**Kick-off: twin-arm robotic kitchen**

Integrators who fit out show kitchens and small canteens want a fitted kitchen run in which two robot arms cook at an ordinary hob. A person must still be able to use the hob, sink, worktop and cupboards. Each integrator adapts it to one customer's site, so recipes, tools and arm settings will differ.

**Volume and cost:** 30 kitchens a year. Build cost should stay under €45,000.

**Site**
- Space: 2.7 m long, 1.0 m deep including any structure, 2.25 m high.
- Neighbouring worktops are 900 mm high and 750 mm deep.
- The floor takes anchors; we can't count on the wall.
- Installed mass: 500 kg at most.
- 230 V, with a 20 A circuit for the appliances; the robot controls have their own. Exhaust duct: 150 mm.

**Cooking**
- Two hands work at once: one lifts food while the other works beneath it.
- Each arm carries 3 kg at its tool face, hand included.
- Reach is 450 mm from the arm's mounting axis, with the tool pointing down at the worktop.
- 1 m/s at that reach, six hours a day.
- Positioning at a utensil: within 1 mm.
- Grip of at least 70 N per finger; food up to 150 mm wide.
- Stirring must not stop for a hand to unwind.
- The tool face follows ISO 9409-1-50-4-M6, so integrators can fit their own hands.

**Surroundings and safety**
- Steam, fat and splashes, with daily wiping. Lubricants near food are NSF H1.
- One stop button halts both arms and the hob.
- If power fails at rest, a hand may sink 30 mm at most.

**Our means:** we are a mid-sized special-machinery firm with machining, sheet metal, printing, joinery and electronics assembly. Foundries, moulders, gear cutters, forges, extruders and finishers are within reach.

**Design reasoning**

**Where two arms can stand**

The worktop is 750 mm deep, and both arms must reach its front edge. A pedestal behind the hob loses. With an 80 mm deep extractor against the wall and a 126 mm pedestal before it, the front edge lies 750 − 80 − 63 = 607 mm from the arm's axis. It also takes up worktop.

I hang the arms from columns instead, 430 mm behind the front edge and 320 mm from the back panel. The mounting faces are 600 mm above the worktop. The links are 244 and 213 mm. With the fingertips 40 mm above the worktop and the hand pointing down, the flange reaches 537 mm from the column's axis.

The columns stand 1,250 mm apart, which leaves 176 mm between the two reach circles. A travelling rail would close that gap, but needs a carriage, another drive and moving cables. Tools leaning inward bridge it, so the columns are fixed.

**A frame that asks nothing of the wall**

A welded frame of 80 x 80 x 5 mm S235 tube stands behind the back panel. Two outriggers carry a beam inside the wall unit. Arms, wall unit and beam weigh about 123 kg and hang 378 mm in front of the uprights: 123 × 9.81 × 0.378 = 456 N m. Each 200 mm foot plate has four anchor holes, 150 mm apart.

Most of that load is constant and is taught out. A 56 N m start is not: it tilts the two uprights by 56,000 × 1,782 / (2 × 210,000 × 1.37 million) = 0.00017 rad, or 0.15 mm over the 0.9 m down to the worktop. Two cameras on the beam find the pans and the press by white marker plates, which also corrects for installation errors.

**Torque at full stretch**

With the hand horizontal, its pads are 244 + 213 + 90 + 160 = 707 mm from the shoulder axis.

- Shoulder: 3 × 9.81 × 0.707 = 21 N m, plus an estimated 20 N m for the links. Rated: 49 N m.
- Elbow: 3 × 9.81 × 0.463 = 14 N m, plus about 6 N m. Rated: 26 N m.
- Wrist: 1.9 kg in the fingers, 250 mm out, takes 4.7 N m; the hand and flange take about 2. Rated: 8.7 N m.

Three joint sizes cover six axes: two large, one middle and three small, with barrels of 90, 75 and 63 mm. Six sizes would fit the loads more closely, but multiply patterns, jigs and spares. Three serve the cost aim.

**Inside a joint**

A planetary gearbox with 5 arcminutes of backlash would move the fingers 0.00145 × 707 = 1.0 mm, the whole positioning allowance. I use 100:1 strain wave reducers with frameless 48 V motors. At 70% efficiency the motors give 0.8 × 100 × 0.7 = 56 N m, then 29.4 and 8.75 N m. Each exceeds its joint's rating, for six-hour duty. The reducers' largest average torques are 49, 39 and 11 N m.

A crossed roller bearing carries each output. Encoders read both rotor and output.

When power fails, a spring pushes a pin into a four-toothed star on the rotor. The star slips between bronze washers, so a stop from speed doesn't break the reducer. In the large joint it slips at 0.25 × 140 N × 2 faces × 8.8 mm × 100 = 62 N m, above the 56 N m peak. The other sizes slip at 42 and 15 N m.

**Castings, bar and board at thirty a year**

The kitchen needs 12 joint housings, 360 a year in three sizes. Die-casting tools don't pay at 60 to 180 of a size, and milling from solid wastes most of a T-shaped block. A356 sand castings suit the volume. Their cored gallery round the motor carries the wires; one bore takes the motor and reducer stack.

Tubes, base and flanges are round, so they are turned from 6061 or 7075. The caps are printed PA12. Cabinets are 18 mm MDF cut on the router, with 6 mm grooves and rebates that locate the panels. The worktop is 30 mm acrylic, about 50 kg after its cut-outs. Granite would weigh 113 kg and use up much of the mass margin.

**One hand, many utensils**

A tool changer would put a coupling on every utensil that has to be washed. I give each arm a parallel hand instead, and most utensils a grip block. A pinion of 8 mm pitch radius drives two racks, 25 mm of travel each. The motor's 1.8 N m gives 1.8 / (2 × 0.008) = 112 N per finger before friction; I estimate 81 to 91 N after it.

Friction alone shouldn't hold a pan. At 1.5 kg, 176 mm from its block, it makes 2.6 N m. Across a 40 mm block that is 65 N up on one finger and down on the other. Two 4 mm pins in each finger enter the block and carry it.

For food, a pair of tongs snaps over the fingers. Its levers multiply finger travel about 3.5 times and open the tips past 180 mm, with about 23 N at the tips. Seven docks on the ledge hold utensils.

**Wires that stay out of the food**

Outside cables would collect fat. Supply and bus run through the hollow output shafts, whose bores are 8 mm. The last axis has a slip ring and turns without end. On each arm, only a short lead from tool socket to hand is exposed. PTFE rings and rubber bands cover the seams; racks and reducers run in NSF H1 grease.

The arms' leads pass through the beam, behind the back panel, to a link box.

**Bought parts and the stop circuit**

Motors, reducers, bearings, encoders, cameras, laser scanner, hob, extractor, sink and hinges are bought. The hob and extractor take (3,500 + 200) / 230 = 16.1 A. Two stop buttons in series act on a safety relay, which stops both controllers and opens the hob's two contactors.

A single button at the right-hand end would be 1.9 m from the sink and out of reach there. The second one therefore sits just below the screen over the sink, in the screen's bracket, with a splashproof printed box over its contacts. A 200 N blow 275 mm below the wall unit would pull 55,000 / (2 × 40) = 688 N on each front screw of a 70 mm bracket leg. A 160 mm leg brings that down to 55,000 / (2 × 130) = 212 N.

A safety laser scanner on the plinth watches the floor in front. Its own relay halts both arms and leaves the hob on. The plinth stands 77 mm behind the door fronts; at 47 mm the scanner would stick out 29 mm past the worktop. The controller keeps hands and tools within the run's length, and the scanner's 3 m range reaches 3,000 − 1,280 = 1,720 mm past the farther end. At a walk of 1.6 m/s, less 1.2 m for an outstretched arm and about 0.1 m for the scanner's measuring error, detection and braking may take (1.72 − 1.2 − 0.1) / 1.6 = 0.26 s. If they take longer, the controller has to slow the arms.

**Building and servicing it**

1. Build and close each joint's gear stack, then fit its brake, encoders and board from the cap side.
2. Join the modules from the base outward, with radial screws under the bands.
3. Anchor the frame; fit back panel, base units, scanner, ledge, worktop and appliances.
4. Plug in and hang each arm with its column and hand, then close the wall unit and fit the screen's bracket with the second stop button.
5. Measure the stopping time and set the scanner's field; set out the utensils and teach their stations.

Three screws open a joint's cap. The arm's lead has slack for lowering the arm off its column and unplugging it.

**Check against the brief**

- Space: met; 2,400 mm long, 908 mm deep over the foot plates, 2,006 mm high over the top screws. The controllers need a separate cabinet, which the integrator places.
- Worktop 900 mm high and 750 mm deep: met.
- Floor mounting: met by layout, as the frame stands on its foot plates alone. The constant load pulls each rear anchor with 456 / (4 × 0.15) = 760 N; anchors to be chosen for that plus the arms' starts, and to be tested on site.
- Mass: estimated at 380 kg; to be weighed, as the cabinets may add some tens of kilograms.
- Appliance supply: met, about 16.5 A with lights and screen. Duct: met, through a 154 mm hole.
- Use by a person: hob, sink, worktop and cupboards are open from the front; safety beside moving arms is to be tested. A test alone keeps nobody clear of a hot pan at 1.7 m/s, so the laser scanner has to halt both arms before anyone can reach in. Its field has to be worked out from the measured stopping time, and no kitchen is released before that. The arms' cooking pauses while someone stands there. The acrylic worktop softens near 100 °C; a heatproof rest for hot pans beside the hob isn't in the model yet and must be added.
- Two hands at once: to be tested where the reach circles don't meet.
- 3 kg at the tool face: met. A saucepan held from the side is harder: its centre lies 250 mm along the hand and 130 mm beside it, so 1.9 kg at 282 mm, with the hand, takes about 7 N m. That is within the wrist's 8.7 N m rating.
- Reach: met, 537 mm.
- Speed: met, 3.14 rad/s × 0.537 m = 1.7 m/s. Base, shoulder and elbow at full power take 11.6 of the 12 A, so the controller must plan combined moves.
- Six-hour duty: at the assumed 70% efficiency, the motors' 56, 29.4 and 8.75 N m cover loads of about 41, 20 and 7 N m. The wrist needs at least 7 / (0.125 × 100) = 56%, which the reducer's maker has to confirm at working speed before release; heating to be tested.
- 1 mm positioning: to be tested.
- Grip: 81 N estimated; to be tested. Food width: met with the tongs, over 180 mm, but at about 23 N. That misses the 70 N on food too wide for the bare fingers; reaching it would take 3.5 × 70 = 245 N per finger, three times what the hand gives. Question to the buyer, to be answered before release: is 23 N enough for such food?
- Endless stirring: met, by the last axis's slip ring. Tool face: met, four M6 on a 50 mm circle, with a 31.5 mm recess and a 6 mm dowel hole.
- Steam, fat and wiping: to be tested; MDF edges depend on their lacquer. H1 lubricants: met for racks and reducers; the bought bearings, bushes, hand motors and whisk drive are ordered with them too.
- Stop function: met by circuit. Either button halts arms and hob, one at the right-hand end and one over the sink.
- Sinking after power loss: to be tested. A star tooth can be 0.9° away at the joint; shoulder, elbow and wrist together give about 22 mm at the fingers.
- Cost: not costed; the parts list and assembly hours have to be priced against the €45,000 before release. Three joint sizes, sand castings and routed MDF serve it; the scanner and second stop button add to it.

The arms have no hard end stops; the controller limits travel and keeps them off each other and the cabinets. The right-hand service hole in the base back sits 80 mm off its unit's middle, where an upright would cover most of it and let no pipe through.

design.py (build123d, millimetres) builds the pieces and their assembly, and ends with product, the parts list, where each made piece names the folder of its shop programs. Its other words: bodies: what moves as one, the first standing still; joins: how the copies of a body hold; joints: a tree, each at 0 in the pose drawn; stops: copies that meet at the end of a range; loops: pins that close a linkage; couples: gears, screws, belts and cables; cables: drawn only; order: each copy with the way it comes from, and how far; show: about six seconds of the product at work; stands: false if it is held, hung or bolted down; mounted: what a wall, door or bench holds; yearly: how many are made in a year; spec: the ratings, loads, sizes and flows of such a product; drives: what moves each axis; tools: tool points with their payload. Part 1 of 5:

FILE: design.py
"""Robotic kitchen: two inverted six-axis arms with parallel grippers over a worktop and hob."""

import math
from types import SimpleNamespace

from build123d import *


# ---------------------------------------------------------------- arm
BASE_TO_SHOULDER = 152
UPPER_ARM, FOREARM, ELBOW_OFFSET = 244, 213, 92
UPPER_TUBE_R, FOREARM_TUBE_R = 33, 27
UPPER_TUBE_BORE_R, FOREARM_BORE_R = 30, 21
ELBOW_BEND_R, ELBOW_REACH = 40, 46
WRIST_SPACER = 17
TOOL_HOUSING, TOOL_FLANGE, TOOL_RIM = 29, 12, 1.5
SOCKET_Z, SOCKET_THREAD, SOCKET_PITCH = 15, 8, 1
TOOL_SCREW_R, TOOL_SCREW_START, TOOL_SCREW_SEAT, TOOL_THREAD = 27, 20, 4, 7
ISO_BOLT_R, ISO_RECESS_D, ISO_RECESS_DEPTH, ISO_DOWEL = 25, 31.5, 6, 6  # ISO 9409-1-50-4-M6
BASE_R, BASE_FLANGE, BASE_CONE_END, BASE_BOLT_R = 63, 23, 72, 55
SCALLOP_R, SCALLOP_CENTRE_R = 13, 62
BASE_WEB, BASE_PILOT, BASE_DOWEL, BASE_DOWEL_HOLE, INLET_THREAD, INLET_PITCH = 6, 3, 5, 10, 16, 1.5
INLET_NOSE, INLET_TOP, INLET_NOSE_D, BASE_PLUG_TOP = 12, 22, 12, 70  # M12 x 1, IEC 61076-2-111
COLUMN_L, COLUMN_TAPER, COLUMN_TOP_R = 230, 110, 59
COLUMN_SCREW_ANGLES, COLUMN_SCREW_Z, COLUMN_SCREW_SEAT, COLUMN_SCREW_THREAD = (170, 190), 44, (6, 0.5), 8
COLUMN_BORE_R, COLUMN_TUBE_R, COLUMN_TOP_BOLT_R, COLUMN_THREAD = 47, 46, 53, 15
COLUMN_X = {"left": 0, "right": 1250}
BASE_Z = 1500
POSE = {"left": (-74, 40, -99, -148, -91, -86), "right": (-120, -57, 98, -87, -103, -25)}
OPENING = {"left": 7.3, "right": 5}  # of each finger
AXIS_RANGE, ELBOW_FOLD = 360, 20  # the elbow's joint could turn as far as the others, but its links meet: the controller stops it this far short of folding shut

# ---------------------------------------------------------------- joint modules
# The axis is z, the output looks to +z, the neck to +x, and the origin is where their axes cross.
SLIP, PILOT, PRESS = 0.07, 0.01, 0.011  # on the diameter: H7/f7, H6/h5 wherever a reducer is centred, and m5 on a rotor shaft
GLUE, RETAIN = 0.04, 0.02  # on the diameter: a bonded seat, and a close one for retaining compound
SEAM_GAP, RING_W, BAND_T, BAND_STRETCH, BAND_GRIP, NECK_STEP, COLLAR_STEP = 0.5, 1.5, 1.2, 0.1, 2.5, 0.5, 1.5
BEAD, BEAD_W = 0.6, 3
GLIDE_T = 0.25
WALL, CAP_WALL, GASKET_T, GASKET_GAP = 3, 2, 2, 1.35
CAP_SCREW_IN, CAP_SCREW_ANGLES, RIB_W, POST_SEAT_R = 7, (60, 180, 300), 9, 3.5
WASHER_T, SHIELD_T, FLOOR_T, WINDING_GAP, AIR_GAP, SEAL_W, END_PLAY = 2, 6.5, 6, 1, 0.5, 4, 0.2
BALL_BORE, BALL_OD, BALL_W, BALL_LIP_R, BALL_SHOULDER_R = 15, 24, 5, 10.8, 8.5  # 6802
BALL_SEAT = BALL_OD + RETAIN
TUBE_R, TUBE_BORE_R, ROTOR_BORE_R, ROTOR_FLATS, BUSH_L = 5, 4, 6, 14, 10
BUSH_OVER = 0.04  # on both diameters of the tail bush as bought, E7/r7; pressed in on a sizing pin, its bore closes to H7
CAM_PLAY = 0.2  # across the rotor's flats in the wave generator, which the round press seat alone centres
CAM_TIGHT = 0.01  # the wave generator's bore is ordered to the fit M6, so that its press seat also takes the reducer's thrust
CABLE_BUSH_L, CLOCK_PIN, CLOCK_PIN_L, CLOCK_PIN_OUT, CUP_SCREW_L = 9, 3, 8, 2.5, 25
CLOCK_HOLE, CLOCK_SLOT = 7, CLOCK_PIN + 0.1
CUP_PIN, CUP_PIN_L, CUP_PIN_IN, CUP_PIN_HOLE, HUB_SHORT = 2, 12, 4, 4, 0.1
NECK_R, NECK_GAP, V_RING_W, V_RING_H = 6.4, 0.5, 4.5, 3  # V-ring V-13A
CORD, CORD_GROOVE, CORD_Z, BORE_LEAD_IN = 1.5, (1.15, 2), 4, 0.8  # O-ring, and the depth and width of its groove
RATIO = 100
# A joint's rated torque lies within its reducer's largest average torque, and within its motor's all-day torque through the reducer at 70%. The peak is the controller's limit.


def joint_size(name, **sizes):
    """One of the three sizes of joint, with the levels of its stack worked out from the output face to the floor."""
    s = SimpleNamespace(name=name, **sizes)
    s.front = s.out - s.collar - SEAM_GAP
    s.lip_end = s.front - s.lip
    s.hub_end = s.lip_end - s.roller_w
    s.cup_floor = s.hub_end - WASHER_T
    s.cup_mouth = s.cup_floor - s.cup
    s.shoulder = s.cup_mouth - s.shield_rim
    s.plate_rear = s.shoulder - s.plate
    s.shield_end = s.cup_mouth - SHIELD_T
    s.stack_front = s.shield_end + s.nest - WINDING_GAP - s.overhang
    s.stack_rear = s.stack_front - s.stack
    s.floor_in = s.stack_rear - s.overhang - WINDING_GAP
    s.floor = s.floor_in - FLOOR_T
    s.pot_r, s.relief_r = s.stator_r + WALL, s.stator_r - 1.3
    s.neck_bore_r = s.spigot_r - 2.5
    s.cap_screw_r = s.r - CAP_SCREW_IN
    s.seam_screw_z = -s.collar / 2 - 0.1
    s.seam_screw_top = s.r - COLLAR_STEP - 0.25
    s.long_seat = s.front - s.long_m - 0.2
    s.clamp_rear = s.cup_floor - s.boss_t - s.clamp_t
    s.cup_seat = s.clamp_rear + 0.5 + CUP_SCREW_L
    s.pilot_end = s.cup_seat - CABLE_BUSH_L - 0.5
    s.nose, s.cup_pin_r, s.cord_bore = s.cup_mouth + s.spline_w, s.cup_r + 1, 2 * (s.bore_r - CORD)
    return s


SHOULDER = joint_size(
    "Shoulder", r=45, cap=60, out=60, neck=60, blend=7, seam=-39.5, slant=16, edge=8, recess=5,
    collar=10, spigot_r=39.5, screws=10, seam_m=4, seam_l=10, rib=-26, cap_screw_l=35,
    bore_r=41.5, lip=5.5, long_r=36.5, long_m=4, long_l=55, shield_rim=5, plate=15.5,
    roller_bore=40, roller_od=65, roller_w=10, roller_pitch=52, seal_bore=45, seal_od=52,
    gear=20, pitch_d=50.8, spline_w=7.5, cup=29, boss_d=32, boss_bore=16, boss_t=4, clamp_t=6,
    cup_screws=8, cup_r=12, cup_m=5,
    stator_r=30, stator_bore_r=21.5, stack=18, overhang=4.5, nest=0, rotor_bore=33, lead_r=25, coils=18,
    wave_t=0.4, wave_n=140, motor_nm=0.8, motor_amps=6, gear_nm=49, rated=49, peak=56, speed=180)
ELBOW = joint_size(
    "Elbow", r=37.5, cap=53, out=50, neck=48, blend=6, seam=-34, slant=15, edge=7, recess=6,
    collar=8, spigot_r=32.5, screws=8, seam_m=3, seam_l=8, rib=-23, cap_screw_l=30,
    bore_r=34.5, lip=4, long_r=30.5, long_m=3, long_l=50, shield_rim=3, plate=13,
    roller_bore=30, roller_od=55, roller_w=10, roller_pitch=42, seal_bore=35, seal_od=42,
    gear=17, pitch_d=43.2, spline_w=6.5, cup=26.5, boss_d=27, boss_bore=11, boss_t=3.5, clamp_t=6,
    cup_screws=6, cup_r=9.5, cup_m=5,
    stator_r=25, stator_bore_r=17.5, stack=14, overhang=4, nest=2.5, rotor_bore=26, lead_r=20.5, coils=18,
    wave_t=0.35, wave_n=95, motor_nm=0.42, motor_amps=4.4, gear_nm=39, rated=26, peak=28, speed=180)
WRIST = joint_size(
    "Wrist", r=31.5, cap=46, out=49, neck=36, blend=4, seam=-33, slant=9, edge=5.5, recess=3.2,
    collar=8, spigot_r=26.5, screws=6, seam_m=3, seam_l=8, rib=-26.5, cap_screw_l=25,
    bore_r=28, lip=4, long_r=24, long_m=3, long_l=45, shield_rim=3, plate=13,
    roller_bore=25, roller_od=41, roller_w=8, roller_pitch=33, seal_bore=28, seal_od=35,
    gear=14, pitch_d=35.6, spline_w=6, cup=23.5, boss_d=23, boss_bore=11, boss_t=3, clamp_t=5,
    cup_screws=6, cup_r=8.5, cup_m=4,
    stator_r=20, stator_bore_r=13, stack=10, overhang=3.5, nest=0, rotor_bore=19, lead_r=16, coils=12,
    wave_t=0.25, wave_n=35, motor_nm=0.125, motor_amps=2, gear_nm=11, rated=8.7, peak=12, speed=360)
BASE_L = BASE_TO_SHOULDER - SHOULDER.out
UPPER_TUBE_L = UPPER_ARM - SHOULDER.neck - ELBOW.neck
FOREARM_TUBE_L = FOREARM - ELBOW_REACH - WRIST.neck

# Under the cap all sizes are alike. Heights count from the housing's floor, angles are seen from the cap.
ENCODER_T, ENCODER_R, ENCODER_GAP = 1.2, 12, 0.3
# The brake star slips between two bronze washers. At a friction of 0.25 the three wave washers hold 62, 42 and 15 N m at the joint:
# more than its peak, and under half of what its reducer bears for a moment.
STAR_TIP_R, STAR_ROOT_R, STAR_T, STAR_TEETH, STAR_TOOTH, STAR_PLAY, FRICTION_T = 12.3, 10, 2, 4, 3, 0.2, 0.5
WAVE_BORE, WAVE_OD, WAVES, WAVE_FITTED, WAVE_FREE = 15.2, 22, 3, 0.9, 1.58
CLIP_T, CLIP_GROOVE, CLIP_SLOT, CLIP_EDGE, CLIP_W, CLIP_LUG, CLIP_GAP, CLIP_EYE = 1, 14.3, 1.1, 1.1, 1.8, 3.4, 3.3, 1.7  # DIN 471 15 x 1
CLUTCH_H = ENCODER_GAP + ENCODER_T
STAR_H = CLUTCH_H + FRICTION_T
WAVE_H = STAR_H + STAR_T + FRICTION_T
CLIP_H = WAVE_H + WAVE_FITTED
ROTOR_TAIL_H = CLIP_H + CLIP_T + CLIP_EDGE
OUTPUT_RING_H = ROTOR_TAIL_H + ENCODER_GAP
TAIL_H, BRAKE_PIN_H = OUTPUT_RING_H + ENCODER_T, STAR_H + STAR_T / 2
BRAKE_ANGLE, HEAD_ANGLE, LEAD_ANGLE, LEAD_HOLE = 325, 218, 90, 5
UNIT_IN_R, UNIT_OUT_R, UNIT_H, UNIT_W, FOOT_T, FOOT_HOLE = 13, 23, 9, 9, 1.5, (15.5, 7)
BRAKE_PIN_D, BRAKE_STROKE = 2.5, 2.5
STANDOFF_R, STANDOFF_ANGLES, STANDOFF_H = 17, (40, 140, 272), 11
BOARD_R, BOARD_T, BOARD_HOLE_R, BOARD_NOTCH_R, BOARD_NOTCH_W = 25, 1.6, 6, 20, 9
BUS_IN_R, BUS_OUT_R, SIGNAL_R, POLE_Y = 19.4, 6.8, 23.5, 4.8  # mouths of the sockets and of the two supply contacts beside them
WIRE_D, WIRE_BEND, WIRE_PITCH, PHASE_D, LEAD_D = 1.6, 5, 1.8, 1.3, 1
SLIP_RING_L = 14

# ---------------------------------------------------------------- gripper: z leaves the tool flange, the fingers move along x
HAND_R, WAIST_R, COUPLING_T, LUG_W, LUG_R, GLAND_R = 37.5, 28, 14, 22, 52, 44
HAND_FOOT, WAIST_START, HAND_SPLIT, FLARE_END, HEAD_END, COVER_T = 34, 52, 66, 86, 108, 5
HAND_SCREW_R, HAND_SCREW_START, HAND_SCREW_SEAT = 32, 22.5, 30
HAND_RIM, HAND_ROOM_R, MOTOR_ROOM_R, CHANNEL_D, CHANNEL_Z, WELL_R, WELL_Z = 1.5, 24, 18.5, 5, 7, 9, 3
COUPLING_FACE = COUPLING_T - HAND_RIM
COUPLING_SPIGOT, COUPLING_SEAT, STANDOFF_THREAD, HAND_MOTOR_SEAT = 3, 6, 6.5, 93
COVER_SCREW, COVER_SCREW_RELIEF, COVER_SINK, COVER_THREAD = (9, 22), (4, 22), 3.2, 8
HAND_MOTOR_R, HAND_MOTOR_L, HAND_MOTOR_PILOT_R, HAND_MOTOR_BOLT_R, HAND_SHAFT_D = 17, 56, 10, 14, 6
MODULE, PINION_TEETH, RACK_Z, RACK_BACK, RACK_W, TONGUE, BACKLASH = 0.8, 20, 98, 17, 6, 4, 0.08
RACK_TAIL, POST_L, POST_PITCH, POST_THREAD, STROKE, SLIDE_PLAY = 29.5, 14, 7, 7.5, 25, 0.08
PITCH_R = MODULE * PINION_TEETH / 2
RACK_Y, RACK_UNDER = RACK_BACK - RACK_W / 2, RACK_Z + 0.2
RACK_ROOM, SHUTTER_L, SHUTTER_W, SHUTTER_T, POST_END = POST_L + 2 * STROKE + 1.2, POST_L + 2 * STROKE + 3, 10, 1, HEAD_END + COVER_T + 0.1
RINSE_ANGLES, RINSE_Z, RINSE_SEAT, RINSE_DEPTH = (135, 315), 103, (8, 0.6), 16
FINGER_Z, FINGER_FOOT, FINGER_FOOT_W, FINGER_IN = POST_END + SHUTTER_T, 6, 16, 8
FINGER_T, FINGER_W, FINGER_END, PAD, FINGER_POCKET = 7, 28, 180, (3, 20, 20), (1.5, 12, 22)
KEY_D, KEY_IN, KEY_OUT, KEY_TAPER, KEY_PITCH, KEY_TIGHT, KEY_HOLE = 4, 6, 4, (0.7, 2), 30, 0.02, 4.5
BLOCK_H, BLOCK_SLOT, BLOCK_SLOT_DEPTH, BLOCK_THREAD, TURNER_BLOCK_W, TURNER_BLOCK_L, PAN_BLOCK_W, MARKER = 40, 21, 2.5, 16, 30, 58, 40, (39, 48, 1)
BOSS_W, BOSS_H, BOSS_CHAMFER, BLOCK_PIN, BLOCK_PIN_L, BLOCK_PIN_Y, TURNER_BLOCK_KEYS, PAN_BLOCK_KEYS = 47, 6, 2, 4, 12, 10, 2, 4
FINGER_BACK, PAD_Z = FINGER_IN + FINGER_T, FINGER_END - BLOCK_H / 2
HAND_BOARD_R, HAND_BOARD_HOLE_R, HAND_STANDOFF_R, HAND_STANDOFF_H, HAND_BUS_Y, HAND_MOTOR_Y = 22, 4, 17, 8, -5.5, 12
MOTOR_SOCKET, MOTOR_SOCKET_R, LEAD_LOOP_R, PLUG_BOOT, LEAD_SLEEVE_L = (4, 12, 4), 10, 18, 14, 5

# The tongs are a utensil: a sleeve snaps over each finger, and the two sleeves spread two levers that are riveted together between the fingers.
# They are drawn shut. The tips move 3.5 times as far as the fingers: 100 apart at 14 of stroke, 180 at its end.
SLEEVE_IN, SLEEVE_OUT, SLEEVE_W, SLEEVE_Z, SLEEVE_END, SLEEVE_GROOVE_Z = 4.5, 27, 44, 132, 206, 175
SLEEVE_PLAY, SLEEVE_FLOOR, FUNNEL, FORK_X, PIVOT_TIGHT = 0.25, 3, (2.2, 8), 18, 0.05
CATCH, CATCH_GAP, BARB, BARB_W = (4, 12, 27), 1.2, 0.8, 7
LEVER_W, LEVER_T, LEVER_TIP_IN, LEVER_TIP_T, LEVER_END = 18, 7, 4, 6, 228
RIVET_Z, RIVET_D, PIVOT_X, PIVOT_Z, PIVOT_D, PIVOT_L, PIVOT_EYE_R, LAP_PLAY = 132, 3, 11, 193, 4, 40, 5, 0.2
BLADE_T, BLADE_L, BLADE_W, BLADE_LIP, BLADE_LIP_ANGLE, BLADE_HOLES = 1, 140, 54, 9, 15, (9, 10)
BLADE_START = SLEEVE_END + 2

# ---------------------------------------------------------------- kitchen: x runs along it and the cook stands at -y; SITE turns that into the product's frame
SITE = Rot(0, 0, 90)
RUN_X0, RUN_L, UNITS, PANEL, REBATE, DOOR_GAP = -520, 2400, 4, 18, 6, 3
RUN_X1, UNIT_L = RUN_X0 + RUN_L, RUN_L / UNITS
WORKTOP_Z, WORKTOP_T, WORKTOP_FRONT, WALL_Y = 900, 30, -430, 320
UNDER_Z = WORKTOP_Z - WORKTOP_T
BASE_FRONT_Y, PLINTH_H, PLINTH_Y, HOB_NOTCH, FINGER_GAP = -405, 100, -310, (420, 25), 18
GROOVE_PLAY, RAIL_W, SERVICE_HOLE, SERVICE_Z, SIDE_SCREW_Z, SIDE_PILOT = 0.2, 60, 80, 500, (670, 780), 24
LEG_Y, LEG_IN, LEG_SPIGOT, PLINTH_SCREW_Z = (-280, 260), 32, 10, 60
SCANNER_X, SCANNER, SCANNER_EARS, SCANNER_SCREW = 600, (101, 80, 101), (130, 56, 3), (58, 20)
DOOR_PITCH, DOOR_SEAM = (RUN_L - PANEL) / UNITS, 6
SIDE_X = [RUN_X0 + k * DOOR_PITCH for k in range(UNITS + 1)]
LEG_X = [RUN_X0 + LEG_IN, *(x + PANEL / 2 for x in SIDE_X[1:-1]), RUN_X1 - LEG_IN]
DOOR_W, DOOR_H, DOOR_OVERLAY, DOOR_BACK_GAP, DOOR_SWING = DOOR_PITCH - DOOR_SEAM, UNDER_Z - PLINTH_H - FINGER_GAP, 7.5, 2.5, 105
HINGE_Z, HINGE_CUP, HINGE_CUP_DEPTH, HINGE_CUP_IN, HINGE_PIN = (200, 480, 760), 35, 11.5, 14, (-8.6, -0.7)  # 35 mm concealed hinge, half overlay
HINGE_CUP_SCREW, HINGE_ARM_SCREW, HINGE_FLANGE, HINGE_PLATE, HINGE_HOLE, HINGE_PILOT = (24, 20), (39.5, 16), 1.2, 2, 4.2, (2.5, 14)
BACK_Z0, SOFFIT_Z, TOP_Z, UPPER_FRONT_Y, SLOT_HALF = 600, 1680, 2000, -260, 90
END_X, END_T, TRIM = 1820, 36, (45, 20)
LEDGE_Z, LEDGE_H, LEDGE_D, LEDGE_WALL = 1138, 60, 100, 3
END_CAP_HEAD, END_CAP_L, END_CAP_WALL, END_CAP_RIB, END_CAP_RIB_Z, END_CAP_GRIP = 3, 18, 2, (2, 1), (5, 10, 15), 0.04
LEDGE_L = END_X - RUN_X0 - END_CAP_HEAD
LEDGE_SCREW_X = (-420, 150, 700, 1250, 1720)
DOCK_X, DOCK_Z, DOCK, PRONG, PRONG_PITCH, DOCK_SCREW_PITCH = (92, 215, 335, 430, 525, 1530, 1640), 1164, (84, 26, 6), (8, 12, 54), 56, 24
SADDLE_OUT, SADDLE_L, SADDLE_DEPTH = 39, TURNER_BLOCK_W + 1, 2
JAR_X, JAR_Y, JAR_SEAT = [866 + 68 * k for k in range(5)], 265, (50, 1.5)
HOB_AT, HOB, HOB_CUT = (1028, -2), (716, 410, 5), (690, 384, 48)
SINK_AT, SINK_CUT = (-265, -50), (370, 390)
TAP_AT, MIXER_AT, TAP_HOLE = (-330, 185), (-70, 230), 32
HOOD_X, HOOD = 1013, (818, 80, LEDGE_Z - WORKTOP_Z - 1)
DUCT_AT, DUCT_D, DUCT_HOLE, DUCT_OUT = (800, 1015), 150, 154, 50
STOP_AT, STOP_HOLE, STOP_RECESS, STOP_PANEL = (1650, -169), 22.3, 60, 5  # IEC 60947-5-1 panel hole
SINK_STOP_Z, STOP_BOX, STOP_BOX_WALL, STOP_BOX_SCREW, STOP_LEAD, STOP_LEAD_DEEP = 1405, (80, 64, 55), 3, (34, 26), 5, 39
CAMERA_X, CAMERA, CAMERA_SCREW_X, CAMERA_FLANGE = (540, 1010), (40, 40, 32), 28, 2
SCREEN_X, SCREEN_Z, SCREEN, VESA = -342, 1560, (356, 222, 26), 75
BRACKET_T, BRACKET_W, BRACKET_DROP, BRACKET_LEG = 4, 110, 310, 160
BRACKET_SCREWS = [(side * 35, row) for side in (1, -1) for row in (30, 140)]
FRAME_TUBE, FRAME_WALL, UPRIGHT_X, PLATE_T, FOOT, ANCHOR_PITCH = 80, 5, (-300, 1600), 12, 200, 150
HEAD_PLATE, HEAD_BOLT, LEAD_WAY = (170, 130), (68, 50), 25
BEAM_Z = BASE_Z + COLUMN_L + 2 * PLATE_T + FRAME_TUBE / 2
UPRIGHT_Y = WALL_Y + PANEL + FRAME_TUBE / 2
UPRIGHT_L, BEAM_L = BEAM_Z + FRAME_TUBE / 2 - PLATE_T, UPRIGHT_X[1] - UPRIGHT_X[0] + FRAME_TUBE
OUTRIGGER_L, STRUT_L = UPRIGHT_Y - FRAME_TUBE, TOP_Z - PANEL - PLATE_T - BEAM_Z - FRAME_TUBE / 2
LIGHT_X, LIGHT_Y, LIGHT = (-310, 55, 420, 1620), WALL_Y - 22, (360, 16, 8)
BOX_X, LINK_X, BOX_Z, BOX, BOX_SCREW_X, WAY_D, EARTH_Z = 1000, 1420, 780, (200, 120, 50), 110, 11, 860
BOX_WAYS = [(BOX_X + 30 * k, BOX_Z) for k in range(-2, 3)]
CONTROL_WAY = (BOX_X + 60, BOX_Z - 35)
LINK_WAYS = [(LINK_X + 26 * k, CONTROL_WAY[1]) for k in range(-3, 4)]
SCANNER_WAY = (LINK_X + 13, BOX_Z - 52)
LIGHT_WAYS = [(LIGHT_X[2] + 160, LEDGE_Z - LIGHT[2] / 2), (LIGHT_X[3] - 160, LEDGE_Z - LIGHT[2] / 2)]
HOOD_WAY, SCREEN_WAY, DATA_WAY, STOP_WAY = (BOX_X, 1000), (-220, SOFFIT_Z + 45), (-190, SOFFIT_Z + 45), (LINK_WAYS[-1][0], SOFFIT_Z + 52)
CAMERA_WAYS = [(x, BEAM_Z - (FRAME_TUBE + CAMERA[2]) / 2) for x in CAMERA_X]
ARM_WAYS, ARM_SLACK = [(x, BEAM_Z + FRAME_TUBE) for x in COLUMN_X.values()], (150, 120)
BACK_SCREW_Z = (700, LEDGE_Z + LEDGE_H / 2)

# ---------------------------------------------------------------- fasteners
PITCH = {2: 0.4, 2.5: 0.45, 3: 0.5, 4: 0.7, 5: 0.8, 6: 1, 8: 1.25}
CLEARANCE = {2: 2.4, 2.5: 2.9, 3: 3.4, 4: 4.5, 5: 5.5, 6: 6.6, 8: 9}
HEAD_D = {2: 3.8, 2.5: 4.5, 3: 5.5, 4: 7, 5: 8.5, 6: 10, 8: 13}
COUNTERBORE = {3: 6, 4: 7.5, 6: 11}
SINK, SUNK = 2.24, 0.3  # an ISO 10642 head in diameters, and how far it lies under the face
DOWEL_PLAY, WOOD_PILOT, TAPPING_CLEAR, BREAK_THROUGH = 0.1, 3, 4.8, 2
M8_WASHER, LUG_T, LUG_L = (8.4, 16, 1.6), 0.8, 18  # ISO 7089
UP, DOWN = (Align.CENTER, Align.CENTER, Align.MIN), (Align.CENTER, Align.CENTER, Align.MAX)
FLIP = Rot(180, 0, 0)


def polar(r, angle, z=0):
    return r * math.cos(math.radians(angle)), r * math.sin(math.radians(angle)), z


def circle_of(r, count, z=0, start=None):
    """Points on a bolt circle; they straddle the x axis unless a start angle is given."""
    return [polar(r, (180 / count if start is None else start) + 360 * k / count, z) for k in range(count)]


def corners(x, y, z=0):
    return [(x, y, z), (-x, y, z), (-x, -y, z), (x, -y, z)]


def radial(r, angle, z):
    """A place on a cylinder, with its z pointing outward."""
    return Rot(0, 0, angle) * Pos(r, 0, z) * Rot(0, 90, 0)


def outline(points):
    """A closed outline. A third number at a corner is its chamfer, or its radius if negative."""
    plain, rounds = [], []
    for k, (u, v, *cut) in enumerate(points):
        if cut and cut[0] > 0:
            for near in (points[k - 1], points[(k + 1) % len(points)]):
                share = cut[0] / math.dist((u, v), near[:2])
                plain.append((u + (near[0] - u) * share, v + (near[1] - v) * share))
        else:
            plain.append((u, v))
            rounds += [((u, v, 0), -cut[0])] if cut else []
    if sum(a[0] * b[1] - b[0] * a[1] for a, b in zip(plain, plain[1:] + plain[:1])) < 0:
        plain.reverse()
    with BuildSketch(mode=Mode.PRIVATE) as sketch:
        Polygon(*plain, align=None)
        for corner, radius in rounds:
            fillet(sketch.vertices().sort_by_distance(corner)[0], radius)
    return sketch.sketch


def section(points):
    """The half section (r, z) of a round piece."""
    return Plane.XZ * outline(points)


def turned(points):
    with BuildPart(mode=Mode.PRIVATE) as piece:
        revolve(section(points), Axis.Z)
    return piece.part


def ring(inner, outer, z0, z1, edge=0):
    """The section of a plain ring."""
    return [(r, z, edge) if edge and r else (r, z) for r, z in ((inner, z0), (outer, z0), (outer, z1), (inner, z1))]


def drill(d, depth):
    """Holes down from the active locations."""
    Cylinder(d / 2, depth, align=DOWN, mode=Mode.SUBTRACT)


def tap_drill_depth(m, depth):
    return depth + 3 * PITCH[m]


def tap(m, depth):
    """Blind threads down from the active locations."""
    drill(m, depth)
    drill(m - PITCH[m], tap_drill_depth(m, depth))


def countersink(m, depth):
    """Countersunk clearance holes down from the active locations, which are the screw heads' faces."""
    top = SINK * m / 2
    add(turned([(0, 1), (top + 1, 1), (CLEARANCE[m] / 2, CLEARANCE[m] / 2 - top), (CLEARANCE[m] / 2, -depth), (0, -depth)]), mode=Mode.SUBTRACT)


# ================================================================ seams
# A seam's origin lies on the neck's shoulder. The collar reaches to -z over the spigot of the piece before it.
def neck_place(s):
    return Location(Plane((s.neck, 0, 0), x_dir=(0, 0, 1), z_dir=(-1, 0, 0)))


def seam_screw_places(s, r):
    return [radial(r, 360 * (k + 0.5) / s.screws, s.seam_screw_z) for k in range(s.screws)]


def seam_thread(s):
    """Depth of the radial threads in a spigot."""
    return s.seam_l - (s.seam_screw_top - s.spigot_r) + 1.5 * PITCH[s.seam_m]


def seam_drill(s, bore_r):
    """Depth of their tap drill. Where it would leave a skin before the bore, it goes through."""
    blind, wall = tap_drill_depth(s.seam_m, seam_thread(s)), s.spigot_r - bore_r
    return wall + BREAK_THROUGH if blind < wall < blind + BREAK_THROUGH else blind


def collar_points(s):
    """From the floor of a collar's bore round its tip to the shoulder."""
    return [(s.spigot_r, 0), (s.spigot_r, -s.collar, 0.5), (s.r - COLLAR_STEP, -s.collar, 0.3), (s.r - COLLAR_STEP, 0)]


def spigot_points(s, z=0, way=1):
    """From a spigot's face at z over the band's seat to the full radius; way is the direction in which it points."""
    root, seat = z - way * (s.collar + SEAM_GAP), z - way * (s.collar + SEAM_GAP + BAND_GRIP)
    return [(s.spigot_r - SLIP / 2, z, 0.6), (s.spigot_r - SLIP / 2, root), (s.r - BAND_T, root, 0.3), (s.r - BAND_T, seat), (s.r, seat)]


def clock_slot_end(s):
    return s.seam_screw_z + CLOCK_PIN / 2 + 0.3


def cut_collar(s, place):
    """Countersunk holes, and the slot for the clocking pin."""
    with Locations(*[place * p for p in seam_screw_places(s, s.seam_screw_top)]):
        countersink(s.seam_m, s.seam_screw_top - s.spigot_r + 0.5)
    with Locations(place * Pos(s.spigot_r + 1.5, 0, clock_slot_end(s))):
        Box(6, CLOCK_SLOT, s.collar, align=DOWN, mode=Mode.SUBTRACT)


def cut_spigot(s, place, bore_r=0):
    with Locations(*[place * p for p in seam_screw_places(s, s.spigot_r)]):
        drill(s.seam_m, seam_thread(s))
        drill(s.seam_m - PITCH[s.seam_m], seam_drill(s, bore_r))
    with Locations(place * radial(s.spigot_r, 0, s.seam_screw_z)):
        drill(CLOCK_PIN, CLOCK_HOLE)


def seam_ring_section(s):
    return ring(s.r - COLLAR_STEP + 0.03, s.r + BEAD, -RING_W, 0)


def glide_strip(s):
    """Covers a turning collar and its screw heads, so that the band runs on PTFE. Ring, band and housing shut it in."""
    return turned(ring(s.r - COLLAR_STEP, s.r - COLLAR_STEP + GLIDE_T, -s.collar, -RING_W))


def band_length(s):
    return s.collar + SEAM_GAP + BAND_GRIP - RING_W - 0.1


def seam_band(s):
    return turned(ring(s.r - BAND_T - BAND_STRETCH, s.r, 0, band_length(s)))


# ================================================================ joint module
def seam_plane(s, offset=0):
    """The slanted face on which the cap closes."""
    return Plane(Pos(0, 0, s.seam) * Rot(0, s.slant, 0)).offset(offset)


def rear_place(s):
    return Pos(0, 0, s.floor) * FLIP


def foot_holes(angle, z=0):
    return [(Rot(0, 0, angle) * Pos(FOOT_HOLE[0], side * FOOT_HOLE[1], z)).position for side in (1, -1)]


def long_thread(s):
    return s.long_l - (s.long_seat - s.shoulder) + 1.5


def housing_skin(s, stock=0):
    """The T of barrel and neck, blended, from the cap's seam to the front face."""
    with BuildPart(mode=Mode.PRIVATE) as skin:
        Cylinder(s.r, 4 * s.r, rotation=(0, 0, 180))
        with BuildSketch(Plane.YZ):
            Circle(s.r - NECK_STEP)
        extrude(amount=s.neck + (s.collar + stock if stock else 0))
        fillet([e for e in skin.edges() if e.geom_type not in (GeomType.CIRCLE, GeomType.LINE)], s.blend)
        split(bisect_by=Plane.XY.offset(s.front + stock), keep=Keep.BOTTOM)
        split(bisect_by=seam_plane(s, -stock), keep=Keep.TOP)
    return skin.part


def housing_rooms(s, stock=0):
    """The cored gallery round the motor pot and the neck's hollow, through which the wires run."""
    with BuildPart(mode=Mode.PRIVATE) as rooms:
        with BuildSketch(Plane.YZ.offset(s.pot_r + 1.5)):
            Circle(s.neck_bore_r)
        extrude(amount=s.neck + s.collar)
        with Locations((0, 0, s.plate_rear)):
            Cylinder(s.r, 2 * s.r, align=UP, mode=Mode.SUBTRACT)
        revolve(section([(s.pot_r, -s.cap), (s.r - WALL - stock, -s.cap), (s.r - WALL - stock, s.plate_rear, -2), (s.pot_r, s.plate_rear, -2)]), Axis.Z)
    return rooms.part


def housing_bore(s):
    return [(0, s.front), (s.bore_r + BORE_LEAD_IN, s.front), (s.bore_r, s.front - BORE_LEAD_IN), (s.bore_r, s.shoulder), (s.stator_r, s.shoulder), (s.stator_r, s.stack_rear),
            (s.relief_r, s.stack_rear), (s.relief_r, s.floor_in), (BALL_SEAT / 2, s.floor_in, 0.3), (BALL_SEAT / 2, s.floor_in - BALL_W),
            (BALL_LIP_R, s.floor_in - BALL_W), (BALL_LIP_R, -s.cap), (0, -s.cap)]


def housing_ribs(s):
    """Three ribs cross the gallery, flare into its wall and take the cap's screws."""
    flank = [(s.pot_r - 1, RIB_W / 2), (s.r - WALL - 2, RIB_W / 2, -2), (s.r - WALL + 0.5, RIB_W / 2 + 2.5)]
    rib = outline(flank + [(x, -y, *radius) for x, y, *radius in flank[::-1]])
    with BuildPart(mode=Mode.PRIVATE) as ribs:
        with BuildSketch(Plane.XY.offset(s.rib - 1)):
            with Locations(*[Rot(0, 0, a) for a in CAP_SCREW_ANGLES]):
                add(rib)
        extrude(amount=s.plate_rear + 2 - s.rib)
    return ribs.part


def cap_thread(s):
    return s.recess - s.cap + s.cap_screw_l - s.rib + 1.5


def housing(s):
    with BuildPart() as piece:
        add(housing_skin(s))
        with Locations((0, 0, s.floor)):
            Cylinder(s.pot_r, s.plate_rear - s.floor, align=UP)
            Cylinder(s.pot_r + 1, s.cap, align=DOWN, mode=Mode.SUBTRACT)
        add(housing_rooms(s), mode=Mode.SUBTRACT)
        add(housing_ribs(s))
        add(neck_place(s) * turned(collar_points(s)))
        cut_collar(s, neck_place(s))
        revolve(section(housing_bore(s)), Axis.Z, mode=Mode.SUBTRACT)
        revolve(section(ring(s.r - BAND_T, s.r + s.blend, s.front - BAND_GRIP, s.front)), Axis.Z, mode=Mode.SUBTRACT)
        with Locations(*circle_of(s.long_r, s.screws, s.shoulder)):
            tap(s.long_m, long_thread(s))
        with Locations(*[Pos(polar(s.cap_screw_r, a, s.rib)) * FLIP for a in CAP_SCREW_ANGLES]):
            Cylinder(POST_SEAT_R, s.cap, align=UP, mode=Mode.SUBTRACT)
            tap(3, cap_thread(s))
        with Locations(rear_place(s)):
            with Locations(*[polar(STANDOFF_R, a) for a in STANDOFF_ANGLES]):
                drill(2.5, FLOOR_T)
            with Locations(*foot_holes(BRAKE_ANGLE), *foot_holes(HEAD_ANGLE)):
                drill(2, FLOOR_T)
            with Locations(polar(s.lead_r, LEAD_ANGLE)):
                drill(LEAD_HOLE, FLOOR_T)
    return piece.part


def cap(s):
    top = -s.cap
    with BuildPart() as piece:
        revolve(section(ring(s.r - CAP_WALL / 2, s.r + BEAD, top, 0)), Axis.Z)
        split(bisect_by=seam_plane(s, -GASKET_GAP - BEAD_W), keep=Keep.TOP)
        revolve(section([(0, top), (s.r, top, -s.edge), (s.r, 0), (s.r - CAP_WALL, 0), (s.r - CAP_WALL, top + CAP_WALL, CAP_WALL - s.edge), (0, top + CAP_WALL)]), Axis.Z)
        split(bisect_by=seam_plane(s, -GASKET_GAP), keep=Keep.BOTTOM)
        with Locations(*[polar(s.cap_screw_r, a, top + 1.2) for a in CAP_SCREW_ANGLES]):
            Cylinder(4.2, s.recess, align=UP)
            Cylinder(3.2, s.rib - top - 1.2, align=UP)
        with Locations(*[Pos(polar(s.cap_screw_r, a, top)) * FLIP for a in CAP_SCREW_ANGLES]):
            drill(6.2, s.recess)
            drill(3.6, s.cap)
    return piece.part


def gasket_outline(s):
    stretch = 2 * s.r / math.cos(math.radians(s.slant)) - 2 * s.r
    with BuildSketch(mode=Mode.PRIVATE) as sketch:
        SlotCenterToCenter(stretch, 2 * s.r - 0.8)
        SlotCenterToCenter(stretch, 2 * (s.r - WALL), mode=Mode.SUBTRACT)
    return sketch.sketch


def cap_gasket(s):
    with BuildPart() as piece:
        extrude(gasket_outline(s), amount=GASKET_T)
    return piece.part


def output_flange_section(s):
    """The hub is shorter than the roller bearing's inner ring, so that the cup's screws clamp that ring through the washer."""
    back, hub, end, pocket = s.out - s.collar, (s.roller_bore - PILOT) / 2, s.hub_end + HUB_SHORT, s.cup_r + HEAD_D[s.cup_m] / 2 + 0.75
    return [(s.boss_bore / 2, end, 0.3), (hub, end, 0.5), (hub, s.lip_end), (s.seal_bore / 2, s.lip_end, 0.4), (s.seal_bore / 2, back),
            (s.spigot_r - SLIP / 2, back, 0.3), (s.spigot_r - SLIP / 2, s.out, 0.6), (pocket, s.out, 0.5), (pocket, s.cup_seat), (TUBE_BORE_R, s.cup_seat, 0.4),
            (TUBE_BORE_R, s.pilot_end + 0.5), (s.boss_bore / 2, s.pilot_end + 0.5)]


def cup_pin_place(s):
    """Where the dowel that clocks shaft, cup and washer enters the flange."""
    return Pos(s.cup_pin_r, 0, s.hub_end + HUB_SHORT) * FLIP


def cut_cup_holes(s, z, depth):
    with Locations(*circle_of(s.cup_r, s.cup_screws, z)):
        drill(CLEARANCE[s.cup_m], depth)
    with Locations((s.cup_pin_r, 0, z)):
        drill(CUP_PIN + DOWEL_PLAY, depth)


def output_flange(s):
    with BuildPart() as piece:
        revolve(section(output_flange_section(s)), Axis.Z)
        cut_spigot(s, Pos(0, 0, s.out))
        with Locations(*circle_of(s.cup_r, s.cup_screws, s.out)):
            drill(CLEARANCE[s.cup_m], s.out - s.hub_end)
        with Locations(cup_pin_place(s)):
            drill(CUP_PIN + DOWEL_PLAY, CUP_PIN_HOLE)
    return piece.part


def output_shaft_section(s):
    """The neck carries the V-ring, and stands on the rotor's nose until the screws draw the shaft up."""
    tail, face, neck, tube, pilot = s.floor - TAIL_H, s.clamp_rear + s.clamp_t, s.nose + NECK_GAP, TUBE_R - RETAIN / 2, (s.boss_bore - PILOT) / 2
    return [(TUBE_BORE_R, tail), (tube, tail, 0.3), (tube, neck), (NECK_R, neck), (NECK_R, s.clamp_rear), (s.boss_d / 2, s.clamp_rear, 0.3), (s.boss_d / 2, face, 0.5),
            (pilot, face), (pilot, s.pilot_end, 0.4), (TUBE_BORE_R, s.pilot_end)]


def output_shaft(s):
    with BuildPart() as piece:
        revolve(section(output_shaft_section(s)), Axis.Z)
        with Locations(*circle_of(s.cup_r, s.cup_screws, s.clamp_rear + s.clamp_t)):
            drill(s.cup_m, s.clamp_t)
        with Locations((s.cup_pin_r, 0, s.clamp_rear + s.clamp_t)):
            drill(CUP_PIN, s.clamp_t)
    return piece.part


def clamp_washer_outline(s):
    with BuildSketch(mode=Mode.PRIVATE) as sketch:
        Circle(s.seal_bore / 2 + 0.5)
        Circle(s.boss_bore / 2 + 0.1, mode=Mode.SUBTRACT)
    return sketch.sketch


def clamp_washer(s):
    with BuildPart() as piece:
        extrude(clamp_washer_outline(s), amount=WASHER_T)
        cut_cup_holes(s, WASHER_T, WASHER_T)
    return piece.part


def with_long_holes(s, points):
    """A ring of the gear stack, with the holes of the long screws."""
    with BuildPart() as piece:
        revolve(section(points), Axis.Z)
        with Locations(*circle_of(s.long_r, s.screws, s.front)):
            drill(CLEARANCE[s.long_m], s.front - s.shoulder)
    return piece.part


def bearing_housing_section(s):
    outer, rear, relief = s.bore_r - PILOT / 2, s.hub_end + END_PLAY, s.roller_pitch / 2 + 1
    return [(s.roller_od / 2, rear, 0.4), (outer, rear, 0.5), (outer, s.front, 0.3), (s.seal_od / 2, s.front, 0.4), (s.seal_od / 2, s.lip_end + 0.3),
            (relief, s.lip_end + 0.3), (relief, s.lip_end), (s.roller_od / 2, s.lip_end)]


def cord_groove(s):
    """Radius of its floor, from and to."""
    (depth, width), middle = CORD_GROOVE, s.hub_end + CORD_Z
    return s.bore_r - depth, middle - width / 2, middle + width / 2


def bearing_housing(s):
    floor, start, end = cord_groove(s)
    with BuildPart() as piece:
        add(with_long_holes(s, bearing_housing_section(s)))
        revolve(section(ring(floor, s.bore_r, start, end)), Axis.Z, mode=Mode.SUBTRACT)
        with Locations(*circle_of(s.long_r, s.screws, s.front)):
            drill(COUNTERBORE[s.long_m], s.front - s.long_seat)
    return piece.part


def spacer_sleeve_section(s):
    outer, rear, inner = s.bore_r - SLIP / 2, s.nose, s.roller_od / 2 - 2
    light = s.long_r - CLEARANCE[s.long_m] / 2 - 1.2
    return [(light, rear, 0.3), (outer, rear, 0.5), (outer, s.hub_end, 0.3), (inner, s.hub_end), (inner, s.hub_end - 4), (light, s.hub_end - 4)]


def end_shield_section(s):
    """The front bearing finds its own depth in its seat; the rear one locates the rotor. The elbow's motor nests round that seat."""
    outer, face, seat, floor, back = s.bore_r - PILOT / 2, s.cup_mouth - 0.5, (BALL_OD + PILOT) / 2, s.shield_end + BALL_W + END_PLAY, s.shield_end + s.nest
    boss = [(s.stator_bore_r - 2, s.shield_end, 0.3), (s.stator_bore_r - 2, back)] if s.nest else []
    return [(seat, s.shield_end, 0.3), *boss, (s.stator_r - 0.3, back, 0.3), (s.stator_r - 0.3, s.shoulder), (outer, s.shoulder, 0.8), (outer, s.cup_mouth, 0.3),
            (s.pitch_d / 2 + 1, s.cup_mouth), (s.pitch_d / 2 + 1, face), (BALL_LIP_R, face), (BALL_LIP_R, floor), (seat, floor)]


def rotor_shaft_section(s, grinding_stock=0):
    seat, body, tail = (BALL_BORE + PRESS) / 2 + grinding_stock, (s.rotor_bore - GLUE) / 2, s.floor - ROTOR_TAIL_H
    return [(ROTOR_BORE_R, tail, 0.3), (seat, tail, 0.4), (seat, s.floor_in), (BALL_SHOULDER_R, s.floor_in), (BALL_SHOULDER_R, s.stack_rear - 1), (body, s.stack_rear - 1, 0.3),
            (body, s.stack_front), (body + 1.5, s.stack_front), (body + 1.5, s.stack_front + 2), (BALL_SHOULDER_R, s.stack_front + 2), (BALL_SHOULDER_R, s.shield_end),
            (seat, s.shield_end), (seat, s.nose, 0.4), (ROTOR_BORE_R, s.nose)]


def rotor_flats(s):
    """From, to and across: the flats that drive the wave generator, and those that drive the friction washers."""
    return (s.shield_end + BALL_W - END_PLAY, s.nose, ROTOR_FLATS - CAM_PLAY), (s.floor - CLUTCH_H + END_PLAY, s.floor - ROTOR_TAIL_H, ROTOR_FLATS)


def clip_groove(s):
    """Radius of its floor, from and to."""
    return CLIP_GROOVE / 2, s.floor - CLIP_H - CLIP_T, s.floor - CLIP_H - CLIP_T + CLIP_SLOT


def rotor_shaft(s):
    floor, *groove = clip_groove(s)
    with BuildPart() as piece:
        revolve(section(rotor_shaft_section(s)), Axis.Z)
        revolve(section(ring(floor, BALL_SHOULDER_R, *groove)), Axis.Z, mode=Mode.SUBTRACT)
        for start, end, width in rotor_flats(s):
            with Locations(*[(0, side * (width / 2 + 1), (start + end) / 2) for side in (1, -1)]):
                Box(BALL_BORE, 2, abs(end - start), mode=Mode.SUBTRACT)
    return piece.part


def flatted_bore(d, across):
    with BuildSketch(mode=Mode.PRIVATE) as sketch:
        Circle(d / 2)
        Rectangle(2 * d, across, mode=Mode.INTERSECT)
    return sketch.sketch


def star_outline():
    """Narrow teeth leave the pin time to fall in at full speed."""
    with BuildSketch(mode=Mode.PRIVATE) as sketch:
        Circle(STAR_ROOT_R)
        with PolarLocations(STAR_TIP_R, STAR_TEETH, 180 / STAR_TEETH):
            Rectangle(STAR_TIP_R, STAR_TOOTH)
        Circle(STAR_TIP_R, mode=Mode.INTERSECT)
        fillet(sketch.vertices().filter_by(lambda v: math.hypot(v.X, v.Y) < STAR_ROOT_R + 0.1 and abs(v.Y) > 1), 0.5)
        Circle((BALL_BORE + STAR_PLAY) / 2, mode=Mode.SUBTRACT)
    return sketch.sketch


def make_brake_star():
    with BuildPart() as piece:
        extrude(star_outline(), amount=STAR_T)
    return piece.part


def friction_washer_outline():
    with BuildSketch(mode=Mode.PRIVATE) as sketch:
        Circle(STAR_ROOT_R)
        add(flatted_bore(BALL_BORE + STAR_PLAY, ROTOR_FLATS + STAR_PLAY), mode=Mode.SUBTRACT)
    return sketch.sketch


def make_friction_washer():
    with BuildPart() as piece:
        extrude(friction_washer_outline(), amount=FRICTION_T)
    return piece.part


def drive_board_outline():
    with BuildSketch(mode=Mode.PRIVATE) as sketch:
        Circle(BOARD_R)
        Circle(BOARD_HOLE_R, mode=Mode.SUBTRACT)
        with Locations(*[polar(WRIST.cap_screw_r, a) for a in CAP_SCREW_ANGLES]):
            Circle(3.8, mode=Mode.SUBTRACT)
        with Locations(*[Rot(0, 0, a) * Pos(BOARD_NOTCH_R + 5, 0) for a in (0, LEAD_ANGLE)]):
            RectangleRounded(10, BOARD_NOTCH_W, 1, mode=Mode.SUBTRACT)
    return sketch.sketch


def make_drive_board():
    with BuildPart() as piece:
        extrude(drive_board_outline(), amount=BOARD_T)
        with Locations(*[polar(STANDOFF_R, a, BOARD_T) for a in STANDOFF_ANGLES]):
            drill(2.7, BOARD_T)
    return piece.part


# ---------------------------------------------------------------- bought parts of a joint
def stator(s):
    with BuildPart() as piece:
        revolve(section(ring(s.stator_bore_r, s.stator_r - GLUE / 2, s.stack_rear, s.stack_front, 0.3)), Axis.Z)
        middle, depth = (s.stator_bore_r + s.relief_r) / 2, s.relief_r - s.stator_bore_r - 1.6
        with Locations((0, 0, (s.stack_front + s.stack_rear) / 2)):
            with PolarLocations(middle - 0.1, s.coils):
                Box(depth, 5.5 * (s.stator_bore_r + 0.7) / s.coils, s.stack + 2 * s.overhang)
    return piece.part


def magnet_ring(s):
    return turned(ring(s.rotor_bore / 2, s.stator_bore_r - AIR_GAP, s.stack_rear, s.stack_front, 0.4))


def circular_spline(s):
    """The ring is ordered wider than the catalogue's, to fill the housing. The reducer's fine teeth are drawn as smooth faces"""
    return with_long_holes(s, ring(s.pitch_d / 2 + 0.1, s.bore_r - PILOT / 2, s.cup_mouth, s.nose, 0.4))


def flexspline(s):
    r, floor, boss = s.pitch_d / 2 - 0.1, s.cup_floor, s.boss_d / 2
    with BuildPart() as piece:
        revolve(section([(s.boss_bore / 2, floor - s.boss_t, 0.4), (boss, floor - s.boss_t), (boss, floor - 1.1), (r - 0.6, floor - 1.1, 0.8), (r - 0.6, s.cup_mouth), (r, s.cup_mouth),
                         (r, floor - 0.5, 1.1), (boss, floor - 0.5), (boss, floor), (s.boss_bore / 2, floor)]), Axis.Z)
        cut_cup_holes(s, floor, s.boss_t)
    return piece.part


def wave_generator(s):
    r, race, hub, rear, front = s.pitch_d / 2 - 0.85, 0.41 * s.pitch_d, s.shield_end + BALL_W, s.cup_mouth + 0.2, s.nose
    with BuildPart() as piece:
        revolve(section([(0, hub), (BALL_SHOULDER_R + 0.3, hub), (BALL_SHOULDER_R + 0.3, rear), (r, rear, 0.3), (r, front, 0.3),
                         (race + 1, front), (race + 1, front - 2), (race - 1, front - 2), (race - 1, front), (0, front)]), Axis.Z)
        extrude(Plane.XY.offset(hub) * flatted_bore(BALL_BORE - CAM_TIGHT, ROTOR_FLATS), amount=front - hub, mode=Mode.SUBTRACT)
    return piece.part


def roller_outer_ring(s):
    return turned(ring(s.roller_pitch / 2 + 0.1, s.roller_od / 2, s.hub_end, s.lip_end, 0.5))


def roller_inner_ring(s):
    return turned(ring(s.roller_bore / 2, s.roller_pitch / 2 + 0.05, s.hub_end, s.lip_end, 0.5))


def shaft_seal(s):
    inner, outer = s.seal_bore / 2, s.seal_od / 2 + 0.15
    return turned([(inner - 0.3, 0.9), (inner + 0.6, 0.5), (inner + 1.2, 3), (outer - 1, 3), (outer - 1, 0.3), (outer, 0.3), (outer, SEAL_W), (inner + 0.5, SEAL_W)])


def o_ring(s):
    with BuildPart() as piece:
        Torus((s.cord_bore + CORD) / 2, CORD / 2)
    return piece.part


def make_v_ring():
    """Its lip runs on the wave generator's face at z = 0, and keeps the grease out of the rotor's bore."""
    inner, outer = NECK_R - 0.3, NECK_R + V_RING_H
    return turned([(inner, 1.4), (NECK_R + 0.6, 1.4), (outer, -0.2), (outer, 0.4), (NECK_R + 1.4, 1.8), (outer, 1.8), (outer, V_RING_W), (inner, V_RING_W)])


def wave_washer(s):
    half = (WAVE_FITTED - s.wave_t) / 2
    rims = [Edge.make_spline([polar(d / 2, a, half + half * math.cos(math.radians(WAVES * a))) for a in range(0, 360, 10)], periodic=True) for d in (WAVE_BORE, WAVE_OD)]
    with BuildPart() as piece:
        extrude(Face.make_surface_from_curves(*rims), amount=s.wave_t, dir=(0, 0, 1))
    return piece.part

def make_circlip():
    r, lug_x = CLIP_GROOVE / 2, (CLIP_GAP + CLIP_LUG) / 2
    with BuildPart() as piece:
        with BuildSketch():
            with Locations((0, CLIP_W / 4)):
                Circle(r + CLIP_W)
            with Locations((lug_x, -r - CLIP_LUG / 3), (-lug_x, -r - CLIP_LUG / 3)):
                RectangleRounded(CLIP_LUG, CLIP_LUG, 0.8)
                Circle(CLIP_EYE / 2, mode=Mode.SUBTRACT)
            Circle(r, mode=Mode.SUBTRACT)
            Rectangle(CLIP_GAP, CLIP_GROOVE, align=(Align.CENTER, Align.MAX), mode=Mode.SUBTRACT)
        extrude(amount=CLIP_T)
    return piece.part


def make_ball_bearing_inner_ring():
    return turned(ring(BALL_BORE / 2, 8.95, 0, BALL_W, 0.3))


def make_ball_bearing_outer_ring():
    return turned(ring(9, BALL_OD / 2, 0, BALL_W, 0.3))


def make_tail_bush():
    return turned(ring(TUBE_R + BUSH_OVER / 2, ROTOR_BORE_R + BUSH_OVER / 2, 0, BUSH_L, 0.3))


def wire_bush(hole_r, bore_r, length):
    """Keeps the wires off the edges of a hole."""
    return turned([(bore_r, -length), (hole_r + 0.02, -length, 0.2), (hole_r + 0.02, 0), (hole_r + 0.9, 0), (hole_r + 0.9, 0.6), (bore_r, 0.6, -0.5)])


def make_cable_bush():
    return wire_bush(TUBE_BORE_R, 3.2, CABLE_BUSH_L)


def make_motor_lead_bush():
    return wire_bush(LEAD_HOLE / 2, 2.1, FLOOR_T)


def make_motor_encoder_ring():
    """Its steel hub stands on the rear bearing's inner ring and takes the wave washer's push."""
    bore, foot = (BALL_BORE + PRESS + GLUE) / 2, BALL_W - FLOOR_T
    return turned([(bore, foot), (BALL_SHOULDER_R, foot), (BALL_SHOULDER_R, ENCODER_GAP), (ENCODER_R, ENCODER_GAP), (ENCODER_R, CLUTCH_H), (bore, CLUTCH_H)])


def make_output_encoder_ring():
    return turned(ring(TUBE_R, ENCODER_R, 0, ENCODER_T))


def footed_unit(inner):
    """A small block on a foot with two screw holes; the origin lies on the joint's axis."""
    with BuildPart(mode=Mode.PRIVATE) as piece:
        with Locations(((inner + UNIT_OUT_R) / 2, 0, 0)):
            Box(UNIT_OUT_R - inner, UNIT_W, UNIT_H, align=UP)
        with Locations((FOOT_HOLE[0] + 0.3, 0, 0)):
            Box(5, 2 * FOOT_HOLE[1] + 4.2, FOOT_T, align=UP)
        with Locations(*foot_holes(0, FOOT_T)):
            drill(CLEARANCE[2], FOOT_T)
    return piece.part


def make_encoder_head():
    return footed_unit(ENCODER_R + 0.6)


PLUNGER = Pos(0, 0, BRAKE_PIN_H) * Rot(0, 90, 0)


def make_brake_solenoid():
    with BuildPart() as piece:
        add(footed_unit(UNIT_IN_R))
        add(PLUNGER * turned([(0, UNIT_IN_R), (BRAKE_PIN_D / 2 + 0.03, UNIT_IN_R), (BRAKE_PIN_D / 2 + 0.03, 16 - BRAKE_STROKE + 1), (2.03, 16 - BRAKE_STROKE + 1), (2.03, 21), (0, 21)]), mode=Mode.SUBTRACT)
    return piece.part


def make_brake_pin():
    """Drawn pulled in, as while the arm has power."""
    with BuildPart() as piece:
        add(PLUNGER * turned([(0, STAR_TIP_R + 0.5), (BRAKE_PIN_D / 2, STAR_TIP_R + 0.5, 0.3), (BRAKE_PIN_D / 2, 17), (2, 17), (2, 21), (0, 21)]))
    return piece.part


def standoff(height):
    with BuildPart() as piece:
        with BuildSketch():
            RegularPolygon(2.25, 6, major_radius=False)
        extrude(amount=height)
        Cylinder(1.25, 5, align=DOWN)
        with Locations((0, 0, height)):
            drill(2.5, 6)
    return piece.part


def make_slip_ring_capsule():
    return turned([(0, -SLIP_RING_L), (TUBE_BORE_R - GLUE / 2, -SLIP_RING_L, 0.3), (TUBE_BORE_R - GLUE / 2, 0), (2.03, 0), (2.03, -8), (0, -8)])


def make_slip_ring_stem():
    """The eye of its arm is pushed onto a standoff under the board, which keeps it from turning."""
    with BuildPart() as piece:
        revolve(section(ring(0, 2, -7.95, STANDOFF_H + BOARD_T + 0.8 - TAIL_H)), Axis.Z)
        with BuildSketch(Plane.XY.offset(0.2)):
            with Locations(Rot(0, 0, STANDOFF_ANGLES[0])):
                Rectangle(STANDOFF_R, 3, align=(Align.MIN, Align.CENTER))
            with Locations(polar(STANDOFF_R, STANDOFF_ANGLES[0])):
                Circle(3.6)
                RegularPolygon(2.23, 6, major_radius=False, mode=Mode.SUBTRACT)
        extrude(amount=0.8)
    return piece.part


# ================================================================ links
def base_section():
    s = SHOULDER
    collar = [(r, z - BASE_L, *cut) for r, z, *cut in collar_points(s)]
    return [(s.neck_bore_r, -BASE_L), *collar, (s.r, -BASE_L), (s.r, -BASE_CONE_END, -20), (BASE_R, -BASE_FLANGE), (BASE_R, 0, 0.5), (COLUMN_BORE_R - SLIP / 2, 0),
            (COLUMN_BORE_R - SLIP / 2, BASE_PILOT, 0.8), (INLET_THREAD / 2, BASE_PILOT), (INLET_THREAD / 2, -BASE_WEB), (s.neck_bore_r, -BASE_WEB)]


def make_base():
    with BuildPart() as piece:
        revolve(section(base_section()), Axis.Z)
        cut_collar(SHOULDER, Pos(0, 0, -BASE_L))
        with Locations(*circle_of(SCALLOP_CENTRE_R, 4, -BASE_FLANGE)):
            drill(2 * SCALLOP_R, BASE_CONE_END - BASE_FLANGE)
        with Locations(*circle_of(BASE_BOLT_R, 4)):
            drill(CLEARANCE[6], BASE_FLANGE)
        with Locations((BASE_BOLT_R, 0, 0)):
            drill(BASE_DOWEL, BASE_DOWEL_HOLE)
    return piece.part


def make_base_inlet():
    """Panel plug for the controller's lead, with the interference filter in its can; it is screwed in from inside the base."""
    return turned([(0, -32), (19, -32, 1), (19, 0), (INLET_THREAD / 2, 0), (INLET_THREAD / 2, INLET_NOSE, 0.8), (INLET_NOSE_D / 2, INLET_NOSE), (INLET_NOSE_D / 2, INLET_TOP, 0.6), (0, INLET_TOP)])


def make_base_plug():
    """Moulded onto the arm's lead, and screwed to the inlet before the column goes over it."""
    nut, bore = INLET_NOSE + 1, INLET_NOSE_D / 2
    return turned([(bore, nut), (10, nut, 0.6), (10, nut + 14), (9, nut + 14), (9, BASE_PLUG_TOP - 18), (5.5, BASE_PLUG_TOP), (0, BASE_PLUG_TOP), (0, INLET_TOP), (bore, INLET_TOP)])


def column_section():
    return [(COLUMN_BORE_R, 0, 0.8), (BASE_R, 0, 0.5), (BASE_R, COLUMN_L - COLUMN_TAPER, -600), (COLUMN_TOP_R, COLUMN_L), (COLUMN_TUBE_R, COLUMN_L, 0.5),
            (COLUMN_TUBE_R, 2 * BASE_PILOT), (COLUMN_BORE_R, 2 * BASE_PILOT)]


def column_screw_places(r=BASE_R):
    return [radial(r, a, COLUMN_SCREW_Z) for a in COLUMN_SCREW_ANGLES]
